Subject: lidar satellite for cloud and dust profiles

Our atmospheric research institute needs a satellite that measures the height of clouds and dust by laser. We need one this year, folded for launch, with its handling frame and test adapter.

It flies at about 700 km. An orbit takes 99 minutes, up to 36 of them in shade. Mean load is 560 W at 28 V. We supply two lasers, one of them a spare: 14 kg each, 110 mJ at 532 and 1064 nm, 20 pulses a second, with an 8 mm beam that spreads by 1 mrad. The one that fires gives 96 W of heat and must stay near 30 °C. The telescope should be at least 0.9 m across and see no more than 150 microradians. Beam and telescope must be realigned in orbit to 10 microradians. An infrared imager and a visible camera look down beside them.

The launcher takes a 937 mm class clamp-band ring, with a 945.3 mm lip and a 15 degree flank. Folded, the craft must fit a cylinder 2.3 m across and 2.6 m high above the separation plane. It may weigh 700 kg fuelled, with its centre of mass within 25 mm of the axis. Launch gives 8 g lengthwise and 3 g across; equipment sees 8 g in any direction. Nothing may resonate below 30 Hz. Payload and bus join by four M12 screws on an 860 mm square, so that each can be tested alone.

The fuelling site supplies 28 kg of hydrazine, and nitrogen at 22 bar. The craft must keep pointing after any one attitude sensor or actuator fails. In our cleanroom it hangs from a hoist, and the lifting gear must hold twice the weight.

The builder is a general precision firm. It casts, forges, moulds, prints, machines, forms, welds, heat-treats and assembles electronics, in house or through suppliers. It has no autoclave and may not work beryllium.

---

**What the orbit and the launcher ask**

With 36 of 99 minutes in shade, the cells must give 560 × 99/63 = 880 W in sunlight. The battery bridges 560 W × 0.6 h = 336 Wh, 15 per cent of a 28 V, 78 Ah pack.

I budget 590 kg at launch. At 8 g that is 590 × 8 × 9.81 = 46 kN through the launcher ring, or 50 with the 47 kg that the drawn pieces add. Sixteen M8 screws tie the base beams through the plate straight into the ring.

**Layout: bus below, telescope above, wings at the sides**

The bus is a 954 mm square box on the ring. The payload stands on four feet above it and looks away from the launcher, as do the infrared imager on its back wall and the visible camera on its deck.

| Choice | Taken | Alternative | Why it loses |
|---|---|---|---|
| Cells | two wings of four 140 W panels, 1120 W | three panels a wing | 840 W, under the 880 needed |
| Wing axis | 147 mm up, below the folded stack | at the stack's middle, 635 mm | the lower half would swing into the bus |
| Wing gearing | strain wave 100:1, then 19:115 teeth | strain wave alone | its motor would block the cables' way through the shaft; and if the rig let go, 0.3 N m × 100 × 0.7 = 21 N m couldn't hold a folded wing's 105 |
| Alignment | tilt both lasers on one mount | tilt each alone | four actuators, though only one laser fires |
| Sandwich skins | aluminium on honeycomb | carbon fibre | no autoclave |

Each panel is 1500 × 800 mm. Open, the wings span 9.7 m.

**Holding the wings shut, then letting go**

Four 8 mm rods clamp each stack with 2.5 kN apiece. A 22 kg wing pulls with 1.7 kN at 8 g, against 10 kN of clamping. Cups and cones between the spacers take the shear. The rod is weakest at its 4.1 mm cross hole: 2500 N / 19 mm² = 132 MPa, where 303 stainless yields at 190 or more.

A pyrotechnic puller draws the pin, and a spring throws the rod into a padded tube. The tube unscrews for resetting. Two torsion springs on each panel line open it with 2 × 1.7 N m, falling to 2 × 0.46 at the stop, where leaf springs latch. One viscous damper a line paces it. One hinge locates the panel and the other floats 1.2 mm each way.

**Torque, axis by axis**

- **Wing drive:** half the stepper's 0.6 N m × 605 × 0.70 × 0.95 gives 120 N m. Off the rig, the folded wing needs 22 kg × 9.81 × 0.488 m = 105 N m. At 120 N m the teeth carry 120/0.0575 = 2.09 kN; over 14 mm width, with a form factor of 0.31, that is about 480 MPa, so both gears are case-hardened. The hollow shaft runs in a preloaded pair of 50 mm bearings. Tracking takes 360°/99 min = 0.06 deg/s; the drive does 1.
- **Wheels:** four, tilted 35 degrees, so any three still command all axes. The motor gives 0.05 N m/A: 0.075 N m at 1.5 A, and 19.6 V back-EMF at 3740 rpm, within the 28 V supply.
- **Laser mount:** 1.8°/5000 is 6.3 microradians a step. Both axes pass through the centre of mass of what they turn. With 10 mm of error, 36 kg at 8 g would ask 28 N m, within the actuator's peak of 54.
- **Shutter, depolariser, scene mirror, filter wheel:** small steppers, rated at 0.03 N m, turn these light parts directly.

**Keeping daylight out of the telescope**

A 1.0 m mirror of 825 mm focus and a convex secondary give 11.5 m. A 1.5 mm field stop then sees 1.5/11,500 = 130 microradians. Ten-times expanders narrow the beam to 100, so it fits inside. Seen from the stop, the baffle's mouth hides all but the secondary and its cell. The bought mirror is beryllium; the secondary's tower is 430 stainless, which expands almost alike.

**Fuel and heat**

The spherical tank has a 210 mm inside radius and 2.5 mm titanium walls: 2.2 × 210/(2 × 2.5) = 92 MPa. If spinning thins the wall to 1.75 mm, it is 132. A rubber diaphragm parts gas from fuel.

Flexible heat pipes lead from the lasers to the left radiator. Its 0.284 m² front face would shed about 109 W if all of it were at 30 °C, with an emissivity of 0.8 and before heat from the Earth and the sun. But only one laser fires, and with both its pipes in one half of the face the far edge would run some 30 K cooler. So one pipe of each laser crosses to the other half, which leaves 96/0.284 × 0.142²/(2 × 138 × 0.003) = 8 K at that edge. The top edge, 210 mm past the saddles, still runs some 18 K cooler, so the laser will probably settle above 30 °C. The face must therefore grow; its size and finish have to be worked out with the Earth's heat and that of a sun 38 degrees round to the left, and it will ask more of the heaters when the lasers are off.

**Making one craft**

One a year pays for no moulds or dies, so nearly all shapes come from plate, bar, tube and sheet.

| Pieces | Material | Process, and what it asks |
|---|---|---|
| Launcher ring | 6061-T6 | rolled, welded, heat-treated to T6 again, machined all over |
| Beams, floor, ribs | 6061-T6 | laser or milling; edge holes drilled afterwards |
| Payload feet | titanium grade 2 | sawn and milled |
| Bus and wing skins | 6061-T6, 7075-T6 | flat laser blanks, bonded |
| Hinges, drive housings | 7075-T6 | milled; bearing seats bored in one set-up |
| Gears | 16MnCr5 | hobbed, case-hardened, seats ground |
| Wheel shafts, flywheels | 303 stainless | turned |
| Tank halves and ring | titanium grade 2 | spun; machined ring, so no fit depends on spun sheet |
| Payload walls, brackets | 5052-H32 | laser-cut and bent |
| Tracker hoods | PA12 | powder printed, for their undercut mouths |
| Blankets | PET film | cut, formed warm |
| Test adapter | 304 stainless | welded, then machined |

Bought: mirrors, honeycomb, cells, most electronics, motors, strain wave sets, bearings, heat pipes, valves and thrusters. Delivery this year can't be promised until their suppliers name dates.

**Cables**

Each panel gives 140 W / 36 V = 3.9 A. Five cables a wing run over the hinge lines, down the yoke and through the hollow shaft to a slip ring with 8 A ways. Three loom strands join bus and payload. One stays live for heaters and star trackers when the payload is off. Two plugs on the front cut off the drives and pyrotechnics, or the whole battery.

**Assembly and service**

Ring and base come first, then wing drives, wheels and tank. Posts and rails follow, then the four panels, already equipped. The payload's floor, bench and telescope are built aside and bolted to the feet; walls and deck close round them. Wings and handling frame go on last. To open the payload, the side radiators are unscrewed and the deck comes off; the walls' inner screws to the floor are then reached from above.

**Check against the brief**

| Target | Verdict |
|---|---|
| 560 W at 28 V | met with new cells square to the sun: 1120 W against 880; at 38 degrees off, 1120 × cos 38° = 883 W leaves nothing for ageing and battery losses, so these must be worked out, cells added if they fall short, and the whole tested |
| Laser near 30 °C | probably missed by some kelvin, and by more with the sun on the left: 109 W needs the whole face at 30 °C, and its top edge runs some 18 K cooler; radiator to be enlarged, then tested |
| Telescope 0.9 m | met: 1.0 m, less the secondary's shadow |
| Field 150 microradians | met: 130 |
| Realignment to 10 microradians | steps of 6.3; play to be tested |
| Clamp band; M12 on 860 mm | met: 937 mm ring, 945.3 mm lip, 15 degree flank; four M12 at ±430 mm, and three loom plugs part for separate tests |
| 2.3 m across, 2.6 m high | met: 2.0 m over the panel corners, 2.36 m to the antenna, ground covers off |
| 700 kg | to be weighed: 590 budgeted, but the pieces as drawn add about 47 |
| Centre of mass within 25 mm | estimated 18 mm; to be measured |
| 8 g and 3 g | not shown: joints to be worked out before release, then to be tested; the payload feet's M6 joints first, then the equipment's screws at 8 g in any direction |
| 30 Hz | payload floor estimated at 38; whole craft, folded wings and telescope tower still to be calculated; all to be tested |
| 28 kg at 22 bar | diaphragm sweeps about 32 litres, and the fuel fills 28; 132 MPa in the thinned wall against a yield of 275; tank to be proof-tested |
| One attitude failure | pointing kept: spare wheel, tracker and gyro; with a torque rod lost, thrusters help unload the wheels |
| Twice the weight on the hoist | sleeve joints open at 420 N m against 152, 2.8 times; the lifting arms' M12 joints need the same sum; frame to be proof-loaded |

Trade-offs I accept:

- Aluminium skins are heavier than carbon and grow more with heat.
- The wing drive has 14 per cent in hand over a folded wing and no brake, only the stepper's detent. Once the rods are out, 22 kg can swing down on someone, at the drive if the current fails and at the root hinge even if it doesn't, so on the ground the test rig must carry the wing throughout. Until it is to open, a padded lashing strap round both folded wings, at half their height, locks them to the bus. A wing leans out there with 22 × 9.81 × 0.075/0.488 = 33 N; the strap's two sides, pulled to 100 N each, press it onto its cones with 200 N. While one wing is tested, the other's rods stay in. This hazard stays open: the model below doesn't have the rig, the strap or the larger radiator, and can't be released until all three are settled.
- The hinges cannot carry an open wing on the ground, so tests need a rig.
- Hinge springs are sized for tens of openings.
- The largest sheets must be deburred by hand.

design.py (build123d, millimetres) builds the pieces and their assembly, and ends with product, the parts list, where each made piece names the folder of its shop programs. Its other words: bodies: what moves as one, the first standing still; joins: how the copies of a body hold; joints: a tree, each at 0 in the pose drawn; flexible: thin and springy; stops: copies that meet at the end of a range; couples: gears, screws, belts and cables; followers: pushed along until they touch; springs: their two ends; cables: drawn only; order: each copy with the way it comes from, and how far; show: about six seconds of the product at work; stands: false if it is held, hung or bolted down; mounted: what a wall, door or bench holds; limbs: a latch, tab or flap that bends as part of its piece; yearly: how many are made in a year; spec: the ratings, loads, sizes and flows of such a product; drives: what moves each axis. Part 1 of 7:

FILE: design.py
from collections import defaultdict
from itertools import pairwise
from math import acos, atan2, copysign, cos, degrees, hypot, pi, radians, sin, sqrt, tan

from build123d import *


HANG = 800  # separation plane over the floor
CLEAR = {2.5: 2.9, 3: 3.4, 4: 4.5, 5: 5.5, 6: 6.6, 8: 9, 12: 13.5}  # clearance holes, ISO 273
PITCH = {2.5: 0.45, 3: 0.5, 4: 0.7, 5: 0.8, 6: 1, 8: 1.25, 10: 1.5, 12: 1.75}
BOND, SPLICE = 0.1, 0.2  # glue gap in a round seat, and on each side of a fitting in honeycomb


def around(radius, *angles, centre=(0, 0)):
    return [(centre[0] + radius * cos(radians(a)), centre[1] + radius * sin(radians(a))) for a in angles]


def evenly(radius, count, first=0, centre=(0, 0)):
    return around(radius, *(first + 360 * k / count for k in range(count)), centre=centre)


def both(xs, *ys):
    """Each x to the left and to the right, at each y."""
    return [(side * x, y) for y in ys for x in xs for side in (-1, 1)]


def quad(x, y):
    return both([x], -y, y)


def moved(spots, x, y, turn=0):
    c, s = cos(radians(turn)), sin(radians(turn))
    return [(x + u * c - v * s, y + u * s + v * c) for u, v in spots]


def fourfold(spots):
    return [spot for k in range(4) for spot in moved(spots, 0, 0, 90 * k)]


# Launcher ring (937 mm clamp-band interface: a lip of 945.3 with a 15 degree flank), test adapter and band
RING_R, RING_BORE, RING_H, LIP_R, LIP_T, LIP_FLANK = 468.5, 453.5, 62, 945.3 / 2, 8, 15
RING_MIDDLE = (RING_R + RING_BORE) / 2
RING_SCREWS = fourfold(around(RING_MIDDLE, 30, 45, 60))
TIE_SCREWS = [(x, -sqrt(RING_MIDDLE**2 - x**2)) for x in (-128, -112, 112, 128)]  # through a beam's foot and the plate into the ring
RING_PLUG_Z, RING_PLUG_ANGLES = (30, 54), [45 + 90 * k + side * 3.8 for k in range(4) for side in (-1, 1)]  # screws close the holes for handling gear
ADAPTER_H, ADAPTER_R, ADAPTER_T, ADAPTER_BORE, ADAPTER_FOOT_R = 148, 462, 5, 450, 512  # the shoes pass 7 clear of the rolled shell
ADAPTER_HOLES = evenly(494, 24, 7.5)
PILOT_R, PILOT_BORE, PILOT_H, PILOT_LEAD = RING_BORE - 0.2, 448.5, 6, 1.5  # the adapter's spigot
SHOES, SHOE_ARC, SHOE_H, SHOE_MOUTH, SHOE_FLOOR, SHOE_SLOT = 16, 19, 30, RING_R + 1, LIP_R + 1.5, 24
SHOE_ANGLES = [360 * (k + 0.5) / SHOES for k in range(SHOES // 2)]
BAND_R, BAND_T, BAND_H, BAND_GAP = 482, 3, 48, 3  # the gap in degrees at each end of a strap
LUG_Y, LUG_L, LUG_X, LUG_H, BAND_BOLT_X = 26, 49, 502, 20, 493
LUG_TAIL_T, LUG_TAIL_END = 4, 17  # its tail runs on to this angle, past the point where the bolt's pull is tangent to the strap

# Bus frame
BUS, BUS_PANEL_T, BUS_SKIN = 477, 20, 0.8
FRAME = BUS - BUS_PANEL_T
BASE_T = 8
BASE_Z, BUS_TOP = RING_H + BASE_T, 1065
BEAM_T, BEAM_TOP, BEAM_FOOT, BEAM_END = 25, 235, 250, 424
POST_LEG, POST_T, POST_Z = 100, 8, 165
RAIL_Z, RAIL_END, CLOSURE_T = 1025, 399, 1.5
AXIS_Z, NOSE_D = 147, 76  # the seats of wing drives and antennas
NOSE_SCREWS = evenly(52, 4, 45)
BEAM_SCREWS, BEAM_FLANGES = both([40], -(FRAME - BEAM_T / 2)), (95, 205)
BEAM_LAP, RAIL_LAP, FOOT_LAP = [(385, 182), (385, 218)], [(378, 1045)], [(425, 1020), (425, 1048)]
CLOSURE_SCREWS = both([200], -(FRAME - BEAM_T / 2))
FOOT_AT, FOOT_W, FOOT_Z, PAYLOAD_Z = 430, 60, 1005, 1160  # payload interface: M12 on an 860 square
LIFT_Z, LIFT_SLEEVE_D, LIFT_SPIGOT_D, LIFT_SPIGOT_L = 1115, 58, 24, 3

# Bus panels, numbered from the front: 0 front, 1 right, 2 back, 3 left
PANEL_Z0, PANEL_Z1 = 185, 1064
LOW_ROW, HIGH_ROW = 221, 1049
HOLD_X, HOLD_SCREW = 325, 25
FULL_ROW = [(x, LOW_ROW) for x in range(-350, 351, 50)]
HOLD_ROW = [HOLD_X - HOLD_SCREW, HOLD_X + HOLD_SCREW]
PULLER_WAYS, SMALL_WAY, LARGE_WAY = both([HOLD_X - 60], 262), 14, 32  # holes for grommets
POST_ROW = both([407], 400, 635, 870)
INSERT_D, SPOOL_D, EDGE_INSERT_D, EDGE_WELL_D, EDGE_SEAT = 12, 22, 14, 10, 12  # an edge screw's head bears so far from the frame
RADIATOR_X, RADIATOR_Z0, RADIATOR_Z1, FACING_T = 390, 240, 956, 0.8
RADIATOR_SEAMS = ([((x, RADIATOR_Z0), (x, RADIATOR_Z1)) for x in range(-325, 326, 65)]
                  + [((-RADIATOR_X, z), (RADIATOR_X, z)) for z in range(RADIATOR_Z1 - 104, RADIATOR_Z0, -104)])
PLATE_X, PLATE_Z, PLATE_W, PLATE_H, PLATE_T = -62, 338, 500, 200, 4
PLATE_SCREWS, PLATE_WASHER = [(x, 90) for x in (-240, -120, 20, 135, 240)] + both([240], 42, -85), (18, 2)
PLATE_BUTTONS = [(x, 88) for x in range(-202, 50, 50)] + [(x, -83) for x in (-48, 2)]
SQUARE_PORT, ROUND_PORTS, SKIN_SOCKETS = (-138, 12), [(64, 33), (188, 33)], [(0, y) for y in range(-22, 33, 18)]
LOOM_Z, LOOM_SOCKETS = 1003, [(-40, 0), (0, -18), (40, 0)]
FILM, QUILT_T, BLANKET_Z1 = 1, 0.5, 1050

# Electronic units: length, width, height
UNIT_FOOT = 4
UNITS = {"Battery": (400, 280, 180), "Power unit": (380, 260, 160), "Data unit": (400, 300, 190), "Gyro": (150, 130, 110), "Transceiver": (180, 140, 70),
         "Navigation receiver": (180, 140, 60), "Drive case": (180, 130, 36), "Laser electronics": (380, 240, 170), "Payload controller": (360, 260, 180),
         "Recorder": (260, 200, 150), "Imager electronics": (360, 200, 150), "Heater box": (90, 120, 40)}
FEET_A_SIDE, SOCKET_GRIDS = {"Battery": 5, "Data unit": 5, "Power unit": 3}, {"Data unit": (14, 4), "Payload controller": (6, 4), "Heater box": (5, 2)}
ROD_L, ROD_CLAMP_X, ROD_SCREW_Y = 600, 200, 20
ROD_FEET = quad(ROD_CLAMP_X, ROD_SCREW_Y)
GYRO_T, GYRO_FEET, GYRO_SHELF, HEATER_T = 6, quad(75, 26), (-60, 85), 0.4
# The three two-axis gyros stand square to each other, so that any two sense all three axes
# Data unit, transceivers and battery lie to the right, and balance the lasers on the left
ON_PANEL = [[("Battery", 130, 790, 0), ("Torque rod", 0, 590, 0)],
            [("Data unit", 0, 820, 0), ("Torque rod", 0, 630, 0), ("Transceiver", -115, 520, 0), ("Transceiver", 115, 520, 0)],
            [("Power unit", 0, 820, 0), ("Navigation receiver", -115, 520, 0), ("Navigation receiver", 115, 520, 0), ("Torque rod", 300, 660, 90), ("Gyro", -290, 700, 90)],
            [("Gyro", -150, 860, 0), ("Gyro bracket", 130, 800, 0), ("Drive case", 0, 520, 0)]]
PANEL_HEATER_Z = (510, 390, 390, 390)
STEPPER_BOARD, STEPPER_BOARD_SCREWS, LID_SCREWS, BOARD_T = (140, 100), quad(63, 43), quad(84, 20), 1.6
MOTOR_PLUG_X, ENCODER_PLUG_X, PLUG_ROW = 18, 42, 42

# Antennas and umbilical
SENSOR_OUT, SENSOR_T, SENSOR_AT, SENSOR_TURN, SENSOR_SCREWS, LANYARD_OUT = 63, 3, (447, 170), -10, [(-16, 3), (-5, 3)], 10
# The eight sun sensors look along a cube's diagonals: four on the bus toward -z, and four on the wings toward +z when these are parked with their cells to -z
WEDGE_W, WEDGE_H = 14, 16
WEDGE_FACE = Plane((0, 0, WEDGE_H), x_dir=(-1, 1, 0), z_dir=(1, 1, 1))
MAST_D, MAST_L, SHORT_MAST_L, RADOME_D, RADOME_L = 45, 303, 75, 86, 230
HEAD_W, HEAD_T, HEAD_SCREWS = 96, 5, quad(40, 40)
NAVIGATION_ANTENNAS, NAVIGATION_SCREWS = both([125], 375), both([26], 0)  # under the base plate, which faces the zenith
GROUND_AT, GROUND_Z, GROUND_T, GROUND_SCREWS = 380, 200, 3, [(-13, 24), (22, 24)]  # the ground cable's socket, behind the front beam
UMBILICAL_X, UMBILICAL_Z, UMBILICAL_W, UMBILICAL_OUT = -205, 35, 86, 44
UMBILICAL_WAY, UMBILICAL_SCREWS, UMBILICAL_SOCKET_SCREWS = 166, both([20], 140), both([22], 0)
UMBILICAL_TOP, SPARE_X, SPARE_TOP, SPARE_SCREWS = 160, 148, 95, both([9], 83)  # the second umbilical's socket, on a lower bracket beside the antenna

# Wings
PANEL_L, PANEL_W, CORE_T, SKIN_T, STACK_PITCH = 1500, 800, 19, 0.3, 30
PANEL_FACE = CORE_T / 2 + SKIN_T
STACK_Z, YOKE_OUT = 635, 511
HINGE_X, HINGE_GAP, LEAF_W, LEAF_ROOT, KNUCKLE_T, KNUCKLE_R, HINGE_PIN_D = 400, 28, 60, 30, 10, 9, 8
FITTING_T = CORE_T - 0.1
DRY_FILM = 0.015  # PTFE on the hinge pins, and in the holes that the release pins slide in
HINGE_FLOAT = 1.2  # the damped hinge of each line locates the panel; the other slides so far each way along its pin
SPRING_R, SPRING_WIRE, SPRING_TURNS, SPRING_PITCH, SPRING_LEG, SPRING_WIND = 10.75, 2.5, 13.5, 2.65, 16, 245  # 1.7 N m folded, 0.46 open
SEAT = SPRING_R + SPRING_WIRE / 2  # from a hinge's axis to the faces that its spring presses on
EAR_IN = LEAF_W / 2 + 0.2
LEAF_BACK, FORK_W, FORK_T = (STACK_PITCH + FITTING_T) / 2, 64, 10
LATCH_T, LATCH_W, LATCH_SCREWS, LATCH_REACH, CATCH_PROUD = 0.3, 16, (-4.5, 4.5), 28, 2  # from the latch spring's screws to its eye
LATCH_ROOT, LATCH_LIFT = 4, 8  # it bends from here, by up to so many degrees
CATCH_AT, ROOT_CATCH_AT = 7, 11  # beyond the axis, when the hinge is open
DAMPER_SCREWS, ROOT_DAMPER_SCREWS, DAMPER_FOOT, LEVER_FOOT = [(-18, -7), (-18, -19)], [(0, -24), (0, -36)], 10, 6.5
LEVER_SCREWS = [(-x, y) for x, y in DAMPER_SCREWS]
SPACER_W, SPACER_H, SPACER_ROOT, SPIGOT_D, SPIGOT_L, NUT_WELL = 30, 27, 25, 20, 8, 12
CONE_D, CONE_H, CONE_ANGLE = 14, 2.5, 30  # cups and cones take the stack's shear
HOLD_EDGE = HIGH_ROW - STACK_Z - PANEL_W / 2
BLOCK_L, BLOCK_H = 20, 22
EDGE_BLOCKS = both([(PANEL_L - BLOCK_L) / 2], -392, -205, 205, 392)
ROD_TIP, ROD_CATCH, ROD_TRAVEL, PULLER_STROKE, PULLER_PIN_D = 500, 508, 117, 12, 4
PULLER_HOLE = PULLER_PIN_D + 0.1
ROD_SEAT = YOKE_OUT + 4.5 * STACK_PITCH - NUT_WELL
ROD_SPRING, ROD_WIRE, NUT_HEAD, NUT_AF, NUT_THREAD, PAD_D, PAD_T = 49, 1, 5, 14, 12, 14, 6
CATCHER_D, CATCHER_BORE, CATCHER_L = 22, 17, ROD_SPRING + NUT_HEAD + ROD_TRAVEL + PAD_T - NUT_WELL
YOKE_T, YOKE_BAR_H, YOKE_BAR_L, YOKE_ARM_W, YOKE_ROOT_H, YOKE_SPREAD = 22, 45, 900, 25, 53, 340
YOKE_TOP = STACK_Z + PANEL_W / 2 - 4  # it swings out under the upper hold-down bases
YOKE_RISE = YOKE_TOP - YOKE_BAR_H - AXIS_Z - YOKE_ROOT_H
YOKE_LEAN = degrees(atan2(YOKE_SPREAD - LEAF_W / 4, YOKE_RISE))
DIODE_BOARD, DIODE_BOARD_T, DIODE_PAD_X, DIODE_PAD_Y = (104, 150), 1, 46, 20
WIRE_OUT, WIRE_LANE = 3.2, 68  # the harness runs so far over a skin, and so far inboard of a board's middle
DIODE_SPOTS = [both([607], 141, -312) + both([470], -312), both([605], 141, -141), both([605], 300, -300), both([215, 605], -141, 310)]
CLIP_SPOTS = both([DIODE_SPOTS[0][1][0] - WIRE_LANE], -192, -55, 43)

# Wing drive: z runs outboard from the beam's inner face
MODULE, GEAR_TEETH, PINION_TEETH, BACKLASH, WAVE_RATIO = 1, 115, 19, 0.08, 100
CENTRES = MODULE * (GEAR_TEETH + PINION_TEETH) / 2
SHAFT_D, MAIN_BEARING_OD, MAIN_BEARING_W, TAIL_D = 50, 66, 8, 25
DRIVE_WALL, DRIVE_DEPTH, DRIVE_COVER_T = 12, 48, 6
BEARING_SEAT = 2 * MAIN_BEARING_W - DRIVE_WALL
GEAR_Z, GEAR_W, GEAR_SEAT_D, PINION_NECK, PINION_TIP = -36, 14, SHAFT_D - 0.05, -50, -3
KEY_Z, KEY_W, KEY_L, KEY_SUNK, KEY_ROOM = -24, 6, 20, 3.5, 2.8  # DIN 6885 A, with the depths in shaft and hub
NEEDLE_BORE, NEEDLE_OD, NEEDLE_W, NEEDLE_SEAT_D, JOURNAL_D = 12, 16, 10, 15.98, 11.99  # BK1210 in an R7 seat, on an h6 journal
NEEDLE_D, NEEDLES, NEEDLE_WALL = 1.5, 22, 0.5
SHAFT_END = YOKE_OUT - SEAT - 8 - (FRAME - BEAM_T)
SHAFT_TAIL, SHAFT_WAY, SHAFT_THREAD = -112, 51, (GEAR_Z - 10, GEAR_Z - 2.5)
FLEX_Z, SPLINE_Z, REDUCER_END, STEPPER_Z = -61, -82.4, -98, -106
REDUCER_D, MOTOR_PLATE_D, REDUCER_FLAT = 72, 78, 34.5  # the flat lets the encoder ring and the slip ring pass
DRIVE_COVER_SCREWS = around(66.5, 70, 125, 180, 235, 290) + [(CENTRES, -41), (CENTRES, 41)]
DRIVE_DOWELS, DOWEL_D, DOWEL_L = around(66.5, 97, 263), 5, 12
TIGHT = 0.01  # a ground bearing seat stands so much over the bore: k5
RETAINER_SCREWS, FORK_SCREWS = evenly(38, 4), evenly(22.5, 4, 30) + evenly(22.5, 4, 60)
REDUCER_SCREWS, MOTOR_PLATE_SCREWS = evenly(26.5, 3, 60), around(33, 15, 105, 255, 345)
SPLINE_D, SPLINE_W, SPLINE_SCREWS, FLEX_BOSS, FLEX_SCREWS = 60, 6.5, evenly(27, 12), 3.6, evenly(9.5, 6)  # strain wave component set, size 17
WAVE_HUB_R, WAVE_SCREW_Z = 9.4, 8.8
NEMA11, NEMA_PILOT = quad(11.5, 11.5), 22
NEMA23, STEPPER_PILOT, STEPPER_SIDE, STEPPER_L, STEPPER_FLANGE, STEPPER_SHAFT_D = quad(23.57, 23.57), 38.1, 56.4, 56, 5, 8
ENCODER_R = 31.83
READER_SCREWS, SLIP_POST, SLIP_POST_L = [(-ENCODER_R - 17.5, y) for y in (-14, 14)], (0, 46), 26

# Reaction wheel
WHEEL_R, WHEEL_H, WHEEL_COVER_R, WHEEL_COVER_T, WHEEL_SKIRT_Z = 101.5, 102, 100, 1.5, 19.5
SEALED_R, FLARE_Z, WHEEL_TIGHT = 99, (28, 32), 0.004  # the cover is flared, so that its screw holes pass clear of the seal; k5 for a bore of 10
WHEEL_BEARINGS, STATOR_Z, FLYWHEEL_Z, WHEEL_BOARD_Z = (14, 34), 48, 70, 9
COVER_SEAL_Z, COVER_CORD, FLYWHEEL_RIM = 34.7, 3.5, (150, 188, 33)  # the rim's bore, diameter and height: 8 N m s at 3740 rpm
WHEEL_BOARD_R, WHEEL_PLUGS = (34, 85), [(0, 72), (45, -5), (48, -25)]  # supply, motor and Hall sensors
WHEEL_FEET, WHEEL_BOARD_SCREWS, FLYWHEEL_SCREWS = evenly(95, 4, 45), evenly(62, 3, 60), evenly(10.5, 3)
COVER_SCREW_Z, COVER_SCREW_ANGLES, WHEEL_SOCKET_Z = 24.5, range(15, 360, 30), 10.5  # 260 N a screw, should a full atmosphere be left inside
PURGE_D, PURGE_SEAT_D, PURGE_SEAT_R, PURGE_ANGLE = 6, 12, WHEEL_R - 1, 270  # the case is pumped out here, and filled with nitrogen to an eighth of an atmosphere
WHEEL_TILT, WHEEL_OUT, WHEEL_SLOPE, WHEEL_BRACKET_T = 35, 262, 220, 4
WHEEL_TOE_SCREWS = [(160, y) for y in (-68, 68)]
WHEEL_BRACKET_SCREWS = [(-62, y) for y in (-60, 0, 60)] + WHEEL_TOE_SCREWS

# Propulsion
TANK_R, TANK_T, TANK_Z, TANK_RING_T, TANK_POLE, TANK_PORT = 210, 2.5, 412, 8, 20, 16
TANK_DEPTH, DIAPHRAGM_T, BEAD_D, BEAD_ROOM = sqrt(TANK_R**2 - TANK_POLE**2), 1.5, 4, 5
GIRTH, GIRTH_R, GLAND_R = 20, TANK_R + 4, TANK_R - 1.5  # the machined ring between the spun halves: half its height, its outside, and the bead's seat
RETAINER_R, RETAINER_T, RETAINER_LIP, RETAINER_SUNK, GLAND_LEAD = GLAND_R - 0.8 * BEAD_D, 3, 1, 0.5, 0.5  # the diaphragm turns about the ring's lip, and sweeps 32 litres
STAY_Z, SHIM_T, STAY_W, STAY_T, TANK_PITCH_R = TANK_Z - GIRTH + TANK_RING_T, 2, 20, 12, 229
STAY_BLOCK, STAY_AT, STAY_LAP = 40, 421, [(425, STAY_Z - 32), (425, STAY_Z - 12)]
TANK_POSTS, THRUSTER_OUT, THRUSTER_SCREWS, THRUSTER_H = evenly(TANK_PITCH_R, 4), 160, [(0, -18), (0, 18)], 48
PORT_L, PORT_NOSE, PORT_SEAL_DEPTH = 17, 12, 1.55
BOSS_R, BOSS_L, FILTER_L, VALVE_L, MANIFOLD_R, MANIFOLD_H, PIPE_D, PIPE_SOCKET = 16, 30, 30, 34, 28, 32, 6, 5
OUTLET_Z = TANK_Z - TANK_DEPTH - TANK_T
MANIFOLD_TOP = OUTLET_Z - BOSS_L - FILTER_L - VALVE_L
PIPE_Z = MANIFOLD_TOP - 23
PIPE_LOOP, PIPE_RISE, PIPE_BEND = (55, 125), 80, 15  # a loop gives between the tank's outlet and each thruster
SERVICE_OUT, SERVICE_BEND, SERVICE_PORT, SERVICE_STUB = 256, 20, 7, 20
SERVICE_LINES = {"Fuel line": (-75, OUTLET_Z - SERVICE_PORT), "Gas line": (105, 2 * TANK_Z - OUTLET_Z + SERVICE_PORT)}  # way out of the boss, and height

# Payload
HOUSE_X, HOUSE_Y, FRONT_X, SIDE_Y, WALL_T = 709, 534, 335, 300, 3  # the wall's posts stand 12 clear of the mirror's rim
FLOOR_T, DECK_Z, DECK_T, SHADE_R, SHADE_TOP = 10, 1900, 10, 514, 2310
FLOOR_Z = PAYLOAD_Z + FLOOR_T
SEAM_ROWS, SEAM_STEP = (PAYLOAD_Z + FLOOR_T / 2, DECK_Z + DECK_T / 2), 150
ON_FLOOR = [("Laser electronics", 0, -335, 0), ("Laser electronics", 0, 335, 0), ("Payload controller", 490, 0, 90), ("Recorder", -470, 0, 90), ("Heater box", 290, -385, 0)]
FLOOR_HEATERS = both([332], 0)
RIB_T, RIB_H, RIB_TIP, RIB_Y, RIB_END, RIB_PLAY = 12, 70, 24, 275, 690, 0.4  # under the floor
RIB_X, RIB_SPAN = FOOT_AT + (FOOT_W - RIB_T) / 2, FOOT_AT - FOOT_W / 2 - 1  # the cross ribs run from foot to foot
LONG_RIB_SCREWS, CROSS_RIB_SCREWS = (80, 230, 340, 425, 485, 570, 670), (90, 245, 305, 365, 387)
RIB_SCREWS = both(LONG_RIB_SCREWS, -RIB_Y, RIB_Y) + moved(both(CROSS_RIB_SCREWS, -RIB_X, RIB_X), 0, 0, 90)
CLEAT_L, CLEAT_LEG, CLEAT_T, CLEAT_ALONG = 60, 40, 6, (48, 223)  # on each slanted wall, to both sides of the foot
CLEAT_ROW, CLEAT_WALL_SCREWS, CLEAT_FLOOR_SCREWS = 26, (-20, 0, 20), both([18], 18)
CLEAT_DOWEL = (0, CLEAT_ROW)
SHADE_T, SHADE_GAP, SHADE_RIM_R, SHADE_FOOT_H, SHADE_FEET = 1.5, 10, SHADE_R + 6, 30, range(15, 360, 30)
BENCH_Z, BENCH_T, BENCH_POSTS = 1380, 12, quad(275, 290)
BENCH_TOP = BENCH_Z + BENCH_T
MIRROR_R, MIRROR_FOCUS, MIRROR_VERTEX, MOUNT_R, MOUNT_H, MOUNT_ANGLES = 500, 825, 45, 300, 50, (0, 120, 240)
MOUNT_HEAD, MOUNT_FOOT, BLADE_T, MIRROR_SCREWS, MOUNT_SCREWS = 10, 16, 2, [(0, -32), (0, 32)], [(0, -14), (0, 14)]
BAFFLE_D, BAFFLE_L, BAFFLE_SCREWS, BAFFLE_PILOT, FIELD_STOP, STOP_DEPTH = 90, 400, evenly(33, 3, 60), 40, 1.5, 7  # 11.5 m focus, 130 microradians
SECONDARY_R, SECONDARY_CURVE = 38, 134
BAFFLE_MOUTH, MOUTH_T, CELL_H, CELL_BRIM = 42, 1, 30, 110  # from the stop, the secondary fills 44 mrad, the mouth 51 and the cell's brim 61: no sky is seen
SECONDARY_RISE = SECONDARY_CURVE - sqrt(SECONDARY_CURVE**2 - SECONDARY_R**2) + 2  # of its vertex from its cell
FOCUS_GAP = STOP_DEPTH + MOUNT_H + MIRROR_VERTEX + MIRROR_FOCUS  # from the stop to the primary's focus, which the secondary images on it
SECONDARY_Z = BENCH_TOP - STOP_DEPTH + (FOCUS_GAP - SECONDARY_CURVE + hypot(FOCUS_GAP, SECONDARY_CURVE)) / 2 + SECONDARY_RISE
RECEIVER_Z, RECEIVER_T, SHROUD_SCREWS = 1334, 6, [(x, y) for x in (-70, 170) for y in (-70, 70)]
RECEIVER_XS, RECEIVER_YS, SHROUD_T, SHROUD_BOSS = (-85, 185), (-85, 85), 5, 27
RECEIVER_SCREWS, PADDLE_ARM, PADDLE_SWING = [(x, y) for x in (-45, 145) for y in (-20, 20)], 50, 60
OPTICS_X, OPTICS_Z = (0, 40, 75, 110), -37
GIMBAL_X, GIMBAL_T, ACTUATOR_L, LASER_Y, LASER_L = -605, 20, 76, 115, 340
LASER_X, BALANCE = -0.5, 164.5  # the lasers' base, back from and under the outer axis: both axes pass through the centre of mass of what they turn
LASER_Z = BENCH_TOP + 16 + GIMBAL_T
LASER_SPOTS, BEAM_WAY = [(GIMBAL_X + LASER_X, way * LASER_Y) for way in (-1, 1)], 128
ENTRY_LENS, EXIT_LENS = (20, 3, 19), (90, 10, 128)  # diameter, thickness and height in the barrel; foci of -12.5 and 125 make 8 mm and 1 mrad into 80 mm and 0.1
GIMBAL_Z = LASER_Z + BALANCE
ELBOW_Y, ELBOW_H, CRADLE_W, TRUNNION_D, TRUNNION_BEARING = 186, 60, 60, 20, (20, 42, 12)
PEDESTAL_Y = (ELBOW_Y + GIMBAL_T + ACTUATOR_L, -ELBOW_Y - 2 * GIMBAL_T - 2)  # their faces toward -y: at the actuator, and at the idle end
ACTUATOR_BACK, ACTUATOR_FRONT, LASER_SCREWS = evenly(30, 4, 45), evenly(18, 4, 45), evenly(52, 4, 45)
BRACE_X, BRACE_L, BRACE_SCREWS, PLATFORM_SCREWS = 35, 80, (-165, -85), quad(50, 20)
PEDESTAL_SCREWS, TOE_SCREW = [(x, GIMBAL_T / 2) for x in (-30, BRACE_X, 95)], (BRACE_X, 16 - BRACE_L)
GIMBAL_SCREWS = [spot for y in PEDESTAL_Y for spot in moved([*PEDESTAL_SCREWS, TOE_SCREW], GIMBAL_X, y)]
WEB_X, WEB_T, WEB_SCREWS, BENCH_WAYS = GIMBAL_X + LASER_X, 15, (-260, -90, 90, 260), [(-470, -245), (-470, 245)]
CAMERA_AT, X_MAST_AT, MAGNETOMETERS = (610, -130), (610, 130), [(-470, -340), (470, 340)]
X_MAST_L = SHADE_TOP - DECK_Z - DECK_T - 2 * HEAD_T  # the antenna stands over the sunshade's rim, and sees the Earth from limb to limb
CAMERA_SCREWS, MAGNETOMETER_SCREWS = quad(45, 83), both([32], 0)
TRACKERS = [(32, 1329, 193), (-32, 1600, -13)]  # a bracket's heel: across, height, the way it looks
TRACKER_CANT = 20  # out from the wall: the line of sight passes 18 degrees clear of the turning wings
TRACKER_T, TRACKER_OUT, TRACKER_ASIDE, TRACKER_FOOT, HOOD_L, HOOD_MOUTH = 6, 144, 70, (112, 56), 290, (120, 160)
WALL_POST, WALL_POST_X = (100, 20, 2), (90, 225)  # box tubes behind the trackers and the imager
TRACKER_FEET, TRACKER_SCREWS, HOOD_SCREWS = [(x, y) for x in (-90, -40) for y in (-42, 42)], quad(38, 38), quad(42, 50)
BOX_X0, BOX_X1, BOX_Y, BOX_Z, BOX_H, SHELF_T, SHELF_SCREW_X = -515, -310, HOUSE_Y + 21, 1172, 416, 8, (-490, -410)
TRANSMITTER_AT, TRANSMITTER_SCREWS, BOX_RADIATOR_AT = (BOX_X0 + 42, 1380), quad(22, 115), ((BOX_X0 + BOX_X1) / 2, 1410)
SKIRT_X, SKIRT_TOP = 305, 1226
LOOM_WAY, IMAGER_WAY, TRACKER_WAY, BOX_WAY = (66, 1248), (0, 1340), (-205, 20), (-440, 1550)
COOLER_SCREWS, COOLER_OUT, HEAT_PIPE_Z, FLOOR_PIPE_Z = both([247], 1250, 1700), 45, 1785, 1200
HEAT_PIPE_D, SADDLE_L, SADDLE_T, FLOOR_SADDLE = 8, 280, 12, (380, 225)
PIPE_BED = (HEAT_PIPE_D + BOND) / 2  # from a saddle's face to its pipe's axis
COOLER_SADDLES = {1: both([LASER_Y], 1560), 3: both([LASER_Y - 50, LASER_Y + 50], 1450)}
COLD_FACE, COLD_W, COLD_PIPES, COLD_SCREWS = 68, 60, (-10, 10), [(x, y) for x in (-115, 0, 115) for y in (-25, 25)]  # two pipes of 60 W take a laser's 96
COLD_SEAT = Pos(-COLD_FACE, 0, LASER_L / 2) * Rot(0, -90, 0)  # a laser's cooling face; x runs up it
IMAGER_Z, IMAGER_W, IMAGER_H, IMAGER_D, IMAGER_T = 1580, 500, 550, 290, 8
IMAGER_SCREWS, IMAGER_AXIS, IMAGER_OUT, FILTER_OFFSET, SCENE_X = quad(WALL_POST_X[1], 245), 150, 70, 38, -80
IMAGER_STANDS = [(-10, IMAGER_AXIS, 0), (-117, IMAGER_AXIS, 0), (42, IMAGER_AXIS - FILTER_OFFSET, 180), (130, IMAGER_AXIS, 180)]
STAND_SCREWS, IMAGER_UNIT_Y, IMAGER_COVER_X = [(-55, -12), (-55, 12)], -110, 200

# Handling frame
LIFT_OUT, LIFT_T, LIFT_END, LIFT_TOP, LIFT_H, LIFT_LOW, LIFT_DIP_H = 536, 30, 765, 1148, 65, 850, 79
KEEPER_SCREWS, BAR_T, BAR_SCREWS, ARM_T, WASHER_T = both([26], LIFT_Z + 22), 20, (LIFT_Z - 20, LIFT_Z + 2), 15, 2.5
ARM_Y, ARM_LEAN, CORNER_T = 505, 19, 45
LONG_ARM, SHORT_ARM = [(135, 80), (220, 58), (278, 38), (365, 18)], [(95, 56), (160, 42), (212, 30), (270, 18)]  # place and diameter of each hole


# ---------------------------------------------------------------- features
UP = (Align.CENTER, Align.CENTER, Align.MIN)
DOWN = (Align.CENTER, Align.CENTER, Align.MAX)
CUT = Mode.SUBTRACT


def block(xs, ys, zs, mode=Mode.ADD):
    with Locations((sum(xs) / 2, sum(ys) / 2, sum(zs) / 2)):
        Box(abs(xs[1] - xs[0]), abs(ys[1] - ys[0]), abs(zs[1] - zs[0]), mode=mode)


def rounds(d, z0, z1, spots=((0, 0),), mode=Mode.ADD):
    with Locations(*[(x, y, (z0 + z1) / 2) for x, y in spots]):
        Cylinder(d / 2, abs(z1 - z0), mode=mode)


def holes(d, z0, z1, spots=((0, 0),)):
    rounds(d, z0, z1, spots, CUT)


def cross_holes(d, depth, way, *spots, sink=0):
    """Holes drilled from the spots along way; sink is the diameter of a countersink."""
    with Locations(*[Location(Plane(spot, z_dir=-Vector(way))) for spot in spots]):
        Cylinder(d / 2, depth, align=DOWN, mode=CUT)
        if sink:
            Cone(d / 2, sink / 2, (sink - d) / 2, align=DOWN, mode=CUT)


def radial_holes(d, depth, radius, z, *angles):
    for (x, y) in around(radius, *angles):
        cross_holes(d, depth, (-x, -y, 0), (x, y, z))


def section(*corners, edge=0.4):
    """Half section (radius, z) of a turned piece, with its square outside corners chamfered."""
    path = [Vector(c) for c in corners]
    sense = sum(a.cross(b).Z for a, b in pairwise(path + path[:1]))
    points = []
    for before, p, after in zip(path[-1:] + path, path, path[1:] + path[:1]):
        u, v = p - before, after - p
        square = edge and p.X > 0 and u.cross(v).Z * sense > 0 and abs(u.dot(v)) < 1e-6 and min(u.length, v.length) > 2.4 * edge
        points += [p - u.normalized() * edge, p + v.normalized() * edge] if square else [p]
    with BuildSketch(Plane.XZ) as half:
        Polygon(*points, align=None)
    return half.sketch


def stepped(outside, inside=(), edge=0.4):
    """Half section from rows (diameter, from z, to z) with z rising, for the outside and for a through bore."""
    skin = [(d / 2, z) for d, *ends in outside for z in ends]
    bore = [(d / 2, z) for d, *ends in inside for z in ends] or [(0, skin[0][1]), (0, skin[-1][1])]
    return section(*skin, *bore[::-1], edge=edge)


def outline(corners, radius=0, on=Plane.XY):
    with BuildSketch(on) as shape:
        Polygon(*corners, align=None)
        if radius:
            fillet(shape.vertices(), radius)
    return shape.sketch


def window(xs, ys, radius=0, on=Plane.XY):
    return outline([(xs[0], ys[0]), (xs[1], ys[0]), (xs[1], ys[1]), (xs[0], ys[1])], radius, on)


def beside(corners, t):
    """The line that runs t to the left of the corners."""
    path = [Vector(c) for c in corners]
    left = [Vector(a.Y - b.Y, b.X - a.X).normalized() for a, b in pairwise(path)]
    return [p + (m + n) * (t / (1 + m.dot(n))) for p, m, n in zip(path, left[:1] + left, left + left[-1:])]


def folded(t, r, *corners, on=Plane.XY):
    """Section of bent sheet with inside radius r: one face runs through the corners, and the metal lies to its left."""
    path, other = [Vector(c) for c in corners], beside(corners, t)
    with BuildSketch(on) as strip:
        Polygon(*path, *other[::-1], align=None)
        for a, p, b, q in zip(path, path[1:], path[2:], other[1:]):
            left = (p - a).cross(b - p).Z > 0
            fillet(strip.vertices().sort_by_distance(p)[0], r + t * left)
            fillet(strip.vertices().sort_by_distance(q)[0], r + t * (not left))
    return strip.sketch


def hoop(radius, t, gap):
    """Section of rolled sheet, from the first angle in gap to the second, in degrees from +x."""
    with BuildSketch() as strip:
        with BuildLine():
            inner, outer = CenterArc((0, 0), radius, gap[0], gap[1] - gap[0]), CenterArc((0, 0), radius + t, gap[0], gap[1] - gap[0])
            Line(inner @ 0, outer @ 0)
            Line(inner @ 1, outer @ 1)
        make_face()
    return strip.sketch


def quilting(path, length, rows, puff, hem=0):
    """Rows of points of a blanket that lies on its path along the hems, and puckers between them."""
    def pucker(i, j):
        inside = 1 < i < len(path) - 2 and hem < j < rows - hem
        rise, shift = (3 * i * i + 5 * j * j + 2 * i * j + i) % 7, (2 * i * i + j * j + 3 * i * j) % 5 - 2
        return Vector(0, shift * length / rows / 7, puff * rise / 6) * inside
    return [[Vector(x, length * (j / rows - 0.5), z) + pucker(i, j) for i, (x, z) in enumerate(path)] for j in range(rows + 1)]


def quilt(rows):
    with BuildPart() as blanket:
        add(Solid.make_loft([Wire.make_polygon(row + [p + (0, 0, QUILT_T) for p in row[::-1]]) for row in rows], ruled=True))
    return blanket.part


def involute_gear(teeth, z):
    """Outline of a spur gear, 20 degrees, with a tooth on +x."""
    r = MODULE * teeth / 2
    base, tip, root = r * cos(radians(20)), r + MODULE, r - 1.25 * MODULE

    def flank(radius, side, k):
        roll = acos(min(base / radius, 1))
        half = (pi * MODULE / 2 - BACKLASH) / (2 * r) + tan(radians(20)) - radians(20) - tan(roll) + roll
        return around(radius, 360 * k / teeth + side * degrees(half))[0]
    radii = (root, r - 0.6 * MODULE, r, r + MODULE / 2, tip)
    with BuildSketch(Plane.XY.offset(z)) as gear:
        with BuildLine():
            for k in range(teeth):
                Spline(*[flank(radius, -1, k) for radius in radii])
                Line(flank(tip, -1, k), flank(tip, 1, k))
                Spline(*[flank(radius, 1, k) for radius in radii[::-1]])
                Line(flank(root, 1, k), flank(root, -1, k + 1))
        make_face()
    return gear.sketch


def pear(big, small, z):
    """Two circles, on the wing's axis and on the motor's, with their tangents."""
    turn = degrees(acos((big - small) / CENTRES))
    with BuildSketch(Plane.XY.offset(z)) as shape:
        with BuildLine():
            a, b = CenterArc((0, 0), big, turn, 360 - 2 * turn), CenterArc((CENTRES, 0), small, -turn, 2 * turn)
            Line(a @ 1, b @ 0)
            Line(b @ 1, a @ 0)
        make_face()
    return shape.sketch


def tube(d, wall, length):
    with BuildPart() as stock:
        rounds(d, 0, length)
        holes(d - 2 * wall, 0, length)
    return stock.part


def turned(outside, inside=(), edge=0.4):
    with BuildPart() as piece:
        revolve(stepped(outside, inside, edge), Axis.Z)
    return piece.part


def slab(length, width, t, radius=0):
    with BuildPart() as piece:
        extrude(window((-length / 2, length / 2), (-width / 2, width / 2), radius), t)
    return piece.part


def pillar(d, length, thread):
    """Round bar, tapped at both ends."""
    with BuildPart() as bar:
        rounds(d, 0, length)
        depth = min(2.5 * thread, length / 2 - 3)
        holes(thread, 0, depth)
        holes(thread, length - depth, length)
    return bar.part


# ---------------------------------------------------------------- standard parts
def hex_socket(across, z, depth):
    with BuildSketch(Plane.XY.offset(z - depth)) as socket:
        RegularPolygon(across / 2, 6, major_radius=False)
    return socket.sketch


def make_screw(d, length):  # ISO 4762
    head, key = {2.5: (4.5, 2), 3: (5.5, 2.5), 4: (7, 3), 5: (8.5, 4), 6: (10, 5), 8: (13, 6), 12: (18, 10)}[d]
    with BuildPart() as screw:
        rounds(d, -length, 0)
        rounds(head, 0, d)
        extrude(hex_socket(key, d, 0.55 * d), d, mode=CUT)
    return screw.part


def make_countersunk_screw(d, length):  # ISO 10642
    with BuildPart() as screw:
        revolve(section((0, -length), (d / 2, -length), (d / 2, -0.62 * d), (1.12 * d, 0), (0, 0), edge=0), Axis.Z)
        extrude(hex_socket({4: 2.5, 6: 4}[d], 0, 0.44 * d), d, mode=CUT)
    return screw.part


def make_button_screw(d, length):  # ISO 7380
    with BuildPart() as screw:
        revolve(section((0, -length), (d / 2, -length), (d / 2, 0), (0.95 * d, 0), (0.95 * d, 0.08 * d), (0.8 * d, 0.3 * d), (0.4 * d, 0.55 * d), (0, 0.55 * d), edge=0), Axis.Z)
        extrude(hex_socket(0.6 * d, 0.55 * d, 0.33 * d), d, mode=CUT)
    return screw.part


def make_set_screw(d, length):  # ISO 4026
    with BuildPart() as screw:
        revolve(section((0, -length), (0.38 * d, -length), (d / 2, 0.12 * d - length), (d / 2, 0), (0, 0), edge=0), Axis.Z)
        extrude(hex_socket(d / 2, 0, d / 2), d, mode=CUT)
    return screw.part


def make_nut(height=6.8):  # ISO 4032 M8
    with BuildPart() as nut:
        extrude(hex_socket(13, 0, 0), height)
        holes(8, 0, height)
    return nut.part


def make_e_clip():  # DIN 6799 size 6
    with BuildPart() as clip:
        rounds(12, 0, 0.7)
        holes(6, 0, 0.7)
        block((0, 7), (-2.6, 2.6), (0, 0.7), CUT)
    return clip.part


def make_key():  # DIN 6885 A
    with BuildPart() as key:
        with BuildSketch():
            SlotOverall(KEY_L, KEY_W)
        extrude(amount=KEY_W)
    return key.part


def make_o_ring(bore, cord):
    with BuildPart() as ring:
        Torus((bore + cord) / 2, cord / 2)
    return ring.part


def make_lock_nut():  # ISO 7040 M8
    with BuildPart() as nut:
        add(make_nut())
        revolve(section((4, 6.8), (6.1, 6.8), (5.2, 9.2), (4, 9.2), edge=0), Axis.Z)
    return nut.part


def make_dowel():  # ISO 2338
    return turned([(DOWEL_D, 0, DOWEL_L)], edge=0.5)


def make_inner_ring(bore, od, width):
    return tube(bore + 0.32 * (od - bore), 0.16 * (od - bore), width)


def make_outer_ring(bore, od, width):  # with its balls and shields, which are set back from the faces
    with BuildPart() as ring:
        rounds(od, 0, width)
        holes(od - 0.32 * (od - bore), 0, 0.3)
        holes(od - 0.32 * (od - bore), width - 0.3, width)
        holes(bore + 0.32 * (od - bore) + 0.1, 0, width)
    return ring.part


def make_needle_cup():  # BK1210, standing on its closed end
    with BuildPart() as cup:
        Cylinder(NEEDLE_OD / 2, NEEDLE_W)
        fillet(cup.edges().filter_by(GeomType.CIRCLE), 0.8 * NEEDLE_WALL)  # drawn and rolled over
        Cylinder(NEEDLE_OD / 2 - NEEDLE_WALL, NEEDLE_W - 2 * NEEDLE_WALL, mode=CUT)
        Cylinder(NEEDLE_BORE / 2 + 0.2 * NEEDLE_D, NEEDLE_W / 2, align=UP, mode=CUT)
    return Pos(0, 0, NEEDLE_W / 2) * cup.part


def make_needle_cage():
    middle, room = (NEEDLE_BORE + NEEDLE_D) / 2, NEEDLE_W - 2 * NEEDLE_WALL
    with BuildPart() as cage:
        Cylinder(middle + 0.25 * NEEDLE_D, room - 0.2)
        Cylinder(middle - 0.2 * NEEDLE_D, room, mode=CUT)
        with PolarLocations(middle, NEEDLES):
            Cylinder(NEEDLE_D / 2 - 0.01, room - 0.4 * NEEDLE_D - 0.6)
    return Pos(0, 0, NEEDLE_W / 2) * cage.part


def make_stepper_case():  # NEMA 23
    with BuildPart() as case:
        Box(STEPPER_SIDE, STEPPER_SIDE, STEPPER_L, align=DOWN)
        fillet(case.edges().filter_by(Axis.Z), 4)
        with BuildSketch(Plane.XY.offset(-STEPPER_L)):  # the corners are cut away behind the flange
            with Locations(*quad(STEPPER_SIDE / 2, STEPPER_SIDE / 2)):
                RectangleRounded(19, 19, 4.8)
        extrude(amount=STEPPER_L - STEPPER_FLANGE, mode=CUT)
        rounds(STEPPER_PILOT, 0, 1.6)
        holes(STEPPER_SHAFT_D + 0.1, -8, 1.6)
        holes(5.1, -STEPPER_FLANGE, 0, NEMA23)
        block((-5, 5), (-STEPPER_SIDE / 2 - 4, -STEPPER_SIDE / 2), (1 - STEPPER_L, 7 - STEPPER_L))  # keyed socket of the windings
    return case.part


def make_small_stepper_case():  # NEMA 11, with its encoder under a cap at the back
    with BuildPart() as case:
        Box(28, 28, 32, align=DOWN)
        chamfer(case.edges().filter_by(Axis.Z), 2.8)
        rounds(NEMA_PILOT, 0, 2)
        holes(5.1, -8, 2)
        holes(2.5, -2.5, 0, NEMA11)
        block((-6, 6), (-18, -14), (-31, -25))  # keyed socket of the windings
        rounds(26, -42, -32)
    return case.part


def make_stepper_shaft(d, length):
    with BuildPart() as shaft:
        rounds(d, -7.9, length)
        block((d / 2 - 0.5, d), (-d, d), (length - 15, length), CUT)
    return shaft.part


def feet_of(unit):
    if unit not in UNITS:
        return {"Torque rod": ROD_FEET, "Gyro bracket": GYRO_FEET}[unit]
    (length, width, _), count = UNITS[unit], FEET_A_SIDE.get(unit, 2)
    return both([length / 2 + 8], *[(width - 30) * (k / (count - 1) - 0.5) for k in range(count)])


def sockets_of(unit):
    (length, width, _) = UNITS[unit]
    modules, rows = SOCKET_GRIDS.get(unit, (length // 60, 1))
    return [(length * ((i + 0.5) / modules - 0.5), width * ((j + 0.5) / rows - 0.5)) for j in range(rows) for i in range(modules)]


def make_unit(unit):  # a qualified box of stacked modules on a flange, with a 25-way D-subminiature socket for each lead
    length, width, height = UNITS[unit]
    count = len({x for x, _ in sockets_of(unit)})
    with BuildPart() as box:
        block((-length / 2 - 16, length / 2 + 16), (-width / 2, width / 2), (0, UNIT_FOOT))
        extrude(window((-length / 2, length / 2), (-width / 2, width / 2), 5), height - 8)
        with Locations(*[(x, y, height - 8) for x, y in sockets_of(unit)]):
            Box(14, 54, 8, align=UP)
        with Locations((0, 0, height - 8)), GridLocations(length / count, 1, count - 1, 1):
            Box(3, width, 3, align=DOWN, mode=CUT)
        holes(CLEAR[5], 0, UNIT_FOOT, feet_of(unit))
    return box.part


# ---------------------------------------------------------------- bus frame
def lip(radius):
    """Height of a lip's flank over the separation plane."""
    return LIP_T - (radius - RING_R) * tan(radians(LIP_FLANK))

def make_launcher_ring():
    with BuildPart() as ring:
        revolve(section((RING_BORE, 0), (LIP_R, 0), (LIP_R, lip(LIP_R)), (RING_R, LIP_T), (RING_R, RING_H), (RING_BORE, RING_H), edge=0), Axis.Z)
        holes(6, RING_H - 18, RING_H, RING_SCREWS)
        holes(8, RING_H - 24, RING_H, fourfold(TIE_SCREWS))
        for z in RING_PLUG_Z:
            radial_holes(5, RING_R - RING_BORE + 1, RING_R, z, *RING_PLUG_ANGLES)
    return ring.part


WHEEL_SCREWS = fourfold(moved(moved(WHEEL_BRACKET_SCREWS, WHEEL_OUT, 0), 0, 0, 45))


def make_base_plate():  # carries the propulsion module and the wheels
    with BuildPart() as plate:
        rounds(2 * RING_R, 0, BASE_T)
        holes(130, 0, BASE_T, evenly(335, 4))
        holes(110, 0, BASE_T, evenly(345, 4, 45))
        holes(90, 0, BASE_T, evenly(120, 4, 45))
        holes(22, 0, BASE_T, evenly(THRUSTER_OUT, 4))
        holes(CLEAR[6], 0, BASE_T, RING_SCREWS)
        holes(CLEAR[8], 0, BASE_T, TANK_POSTS + fourfold(TIE_SCREWS))
        holes(12, 0, BASE_T, NAVIGATION_ANTENNAS)
        holes(CLEAR[4], 0, BASE_T, [spot for at in NAVIGATION_ANTENNAS for spot in moved(NAVIGATION_SCREWS, *at)])
        holes(6, 0, BASE_T, WHEEL_SCREWS)
        holes(CLEAR[4], 0, BASE_T, fourfold(moved(THRUSTER_SCREWS, THRUSTER_OUT, 0)))
        for angle, _ in SERVICE_LINES.values():  # the fill valves are reached from below, inside the ring
            holes(22, 0, BASE_T, around(SERVICE_OUT, angle))
            holes(CLEAR[4], 0, BASE_T, moved(moved(THRUSTER_SCREWS, SERVICE_OUT, 0), 0, 0, angle))
        cross_holes(CLEAR[6], BASE_T, (0, 0, 1), *[(x, y, 0) for x, y in fourfold(BEAM_SCREWS)], sink=13.5)
    return plate.part


def mirrored(spots):
    return spots + [(-x, y) for x, y in spots]


def make_base_beam():
    side = [(BEAM_FOOT, BASE_Z), (BEAM_END, POST_Z), (BEAM_END, BEAM_TOP)]
    low, high = BEAM_FLANGES
    pockets = [[(68, low), (155, low), (155, high), (68, high)], [(165, 82), (250, 82), (250, 128), (165, 128)],
               [(165, 152), (250, 152), (250, high), (165, high)], [(260, 88), (345, 134), (345, high), (260, high)]]
    with BuildPart() as beam:
        extrude(outline(side + [(-x, y) for x, y in side[::-1]]), BEAM_T)
        for way in (-1, 1):
            block((way * (FRAME - POST_LEG - 0.5), way * BEAM_END), (BASE_Z, BEAM_TOP), (BEAM_T - POST_T, BEAM_T), CUT)
            for pocket in pockets:
                extrude(outline([(way * x, y) for x, y in pocket[::way]], 10, Plane.XY.offset(4)), BEAM_T, mode=CUT)
        holes(NOSE_D, 0, BEAM_T, [(0, AXIS_Z)])
        holes(CLEAR[6], 0, BEAM_T, moved(NOSE_SCREWS, 0, AXIS_Z))
        holes(11, BEAM_T - 7, BEAM_T, moved(NOSE_SCREWS, 0, AXIS_Z))
        holes(5, BEAM_T - 17, BEAM_T, FULL_ROW + moved(UMBILICAL_SCREWS, UMBILICAL_X, 0) + moved(SPARE_SCREWS, SPARE_X, 0))
        holes(6, 0, BEAM_T, mirrored(BEAM_LAP))
        holes(16, 0, BEAM_T, both([UMBILICAL_X], UMBILICAL_WAY))
        cross_holes(6, 18, (0, 1, 0), *[(x, BASE_Z, BEAM_T / 2) for x, _ in BEAM_SCREWS])
        cross_holes(CLEAR[8], BEAM_TOP - BASE_Z, (0, 1, 0), *[(x, BASE_Z, BEAM_T - FRAME - y) for x, y in TIE_SCREWS])  # the key passes the upper flange
        holes(4, 0, BEAM_T, moved(GROUND_SCREWS, GROUND_AT, GROUND_Z))
    return beam.part


def make_corner_post():
    with BuildPart() as post:
        block((0, POST_LEG), (0, POST_T), (POST_Z, BUS_TOP))
        block((0, POST_T), (0, POST_LEG), (POST_Z, BUS_TOP))
        for along, way in ((Vector(1, 0, 0), (0, 1, 0)), (Vector(0, 1, 0), (1, 0, 0))):
            cross_holes(CLEAR[6], POST_T, way, *[along * (FRAME - x) + (0, 0, z) for x, z in BEAM_LAP + STAY_LAP + RAIL_LAP + FOOT_LAP], sink=13.5)
            cross_holes(5, POST_T, way, *[along * (FRAME - x) + (0, 0, z) for x, z in POST_ROW if x > 0])
        cross_holes(4, POST_T, (1, 0, 0), *[(0, FRAME - x, z) for x, z in moved(SENSOR_SCREWS, *SENSOR_AT, SENSOR_TURN)])
    return post.part


def make_top_rail():
    with BuildPart() as rail:
        block((-RAIL_END, RAIL_END), (RAIL_Z, BUS_TOP), (0, BEAM_T))
        for way in (-1, 1):
            block((way * (FRAME - POST_LEG - 0.5), way * RAIL_END), (RAIL_Z, BUS_TOP), (BEAM_T - POST_T, BEAM_T), CUT)
        for xs in ((-288, -212), (-188, -112), (-88, 88), (112, 188), (212, 288)):
            extrude(window(xs, (RAIL_Z + 5, BUS_TOP - 5), 8, Plane.XY.offset(4)), BEAM_T, mode=CUT)
        holes(5, BEAM_T - 17, BEAM_T, both([100, *HOLD_ROW], HIGH_ROW))
        holes(6, 0, BEAM_T, mirrored(RAIL_LAP))
        cross_holes(4, 12, (0, -1, 0), *[(x, BUS_TOP, BEAM_T / 2) for x, _ in CLOSURE_SCREWS])
    return rail.part


def make_payload_foot():  # its outer faces look to -x and -y
    half, spigot = FOOT_W / 2, FRAME - POST_T - FOOT_AT
    with BuildPart() as foot:
        block((-half, half), (-half, half), (BUS_TOP, PAYLOAD_Z))
        block((-spigot, half), (-spigot, half), (FOOT_Z, BUS_TOP))
        holes(12, PAYLOAD_Z - 30, PAYLOAD_Z)
        for across, way in ((Vector(1, 0, 0), Vector(0, 1, 0)), (Vector(0, 1, 0), Vector(1, 0, 0))):
            cross_holes(6, 16, way, *[across * (FOOT_AT - x) - way * spigot + (0, 0, z) for x, z in FOOT_LAP])
            cross_holes(12, 23.5, way, way * -half + (0, 0, LIFT_Z))
            cross_holes(LIFT_SPIGOT_D, LIFT_SPIGOT_L + 0.5, way, way * -half + (0, 0, LIFT_Z))
    return foot.part


def make_top_closure():
    with BuildPart() as sheet:
        Box(2 * FRAME, 2 * FRAME, CLOSURE_T, align=UP)
        with Locations(*quad(FRAME, FRAME)):
            Box(2 * (FRAME - RAIL_END), 2 * (FRAME - RAIL_END), 10, mode=CUT)
        holes(CLEAR[4], 0, CLOSURE_T, fourfold(CLOSURE_SCREWS))
        holes(60, 0, CLOSURE_T)
    return sheet.part


# ---------------------------------------------------------------- bus panels and what they carry
def edge_screws(k):
    return (FULL_ROW if k == 0 else both([100, *HOLD_ROW], LOW_ROW)) + both([100, *HOLD_ROW], HIGH_ROW) + POST_ROW


def inserts(k):
    return [spot for unit, *place in ON_PANEL[k] for spot in moved(feet_of(unit), *place)] + (moved(PLATE_SCREWS, PLATE_X, PLATE_Z) if k == 0 else [])


def panel_layer(k, t, edge_d, insert_d):
    with BuildPart() as layer:
        block((-FRAME, FRAME), (PANEL_Z0, PANEL_Z1), (0, t))
        holes(edge_d + BOND, 0, t, edge_screws(k))
        holes(insert_d + BOND, 0, t, inserts(k))
        if k == 0:  # ways for the leads of the ports and the payload loom
            holes(90, 0, t, moved([SQUARE_PORT], PLATE_X, PLATE_Z))
            holes(36, 0, t, moved(ROUND_PORTS, PLATE_X, PLATE_Z))
            holes(24, 0, t, moved(LOOM_SOCKETS, 0, LOOM_Z))
        if k % 2:  # for the leads of the pin pullers
            holes(SMALL_WAY, 0, t, PULLER_WAYS)
    return layer.part


def make_bus_skin(k):
    return panel_layer(k, BUS_SKIN, EDGE_INSERT_D, INSERT_D)


def make_bus_core(k):  # honeycomb, potted round the inserts
    return panel_layer(k, BUS_PANEL_T - 2 * BUS_SKIN, SPOOL_D, SPOOL_D)


def spool(d):
    """An insert's outside: its flanges bear on both skins, and potting fills its waist."""
    low, high = BUS_SKIN, BUS_PANEL_T - BUS_SKIN
    return [(d, 0, low), (SPOOL_D, low, low + 2), (d, low + 2, high - 2), (SPOOL_D, high - 2, high), (d, high, BUS_PANEL_T)]


def make_insert():  # M5 through
    return turned(spool(INSERT_D), [(5, 0, BUS_PANEL_T)], edge=0)


def make_edge_insert():  # the screw clamps it to the frame, metal on metal, and it hands the shear to both skins
    return turned(spool(EDGE_INSERT_D), [(CLEAR[5], 0, EDGE_SEAT), (EDGE_WELL_D, EDGE_SEAT, BUS_PANEL_T)], edge=0)


def make_gyro_bracket():
    top, out = GYRO_SHELF
    with BuildPart() as bracket:
        extrude(folded(GYRO_T, 8, (top, out + 65), (top, 0), (42, 0), on=Plane.YZ), 95, both=True)
        holes(CLEAR[5], 0, GYRO_T, GYRO_FEET)
        cross_holes(5, GYRO_T, (0, 1, 0), *[(x, top, out + z) for x, z in feet_of("Gyro")])
    return bracket.part


def make_panel_heater():
    return slab(200, 60, HEATER_T, 5)


def make_strip_heater():
    return slab(200, 40, HEATER_T, 5)


def make_radiator(ported):  # mirror tiles on a carrier, with their seams
    with BuildPart() as facing:
        block((-RADIATOR_X, RADIATOR_X), (RADIATOR_Z0, RADIATOR_Z1), (0, FACING_T))
        for (x0, z0), (x1, z1) in RADIATOR_SEAMS:
            block((x0 - 0.1, x1 + 0.1), (z0 - 0.1, z1 + 0.1), (FACING_T - 0.3, FACING_T), CUT)
        if ported:
            block((PLATE_X - PLATE_W / 2 - 1, PLATE_X + PLATE_W / 2 + 1), (0, PLATE_Z + PLATE_H / 2 + 1), (0, FACING_T), CUT)
        else:
            holes(SMALL_WAY, 0, FACING_T, PULLER_WAYS)
    return facing.part
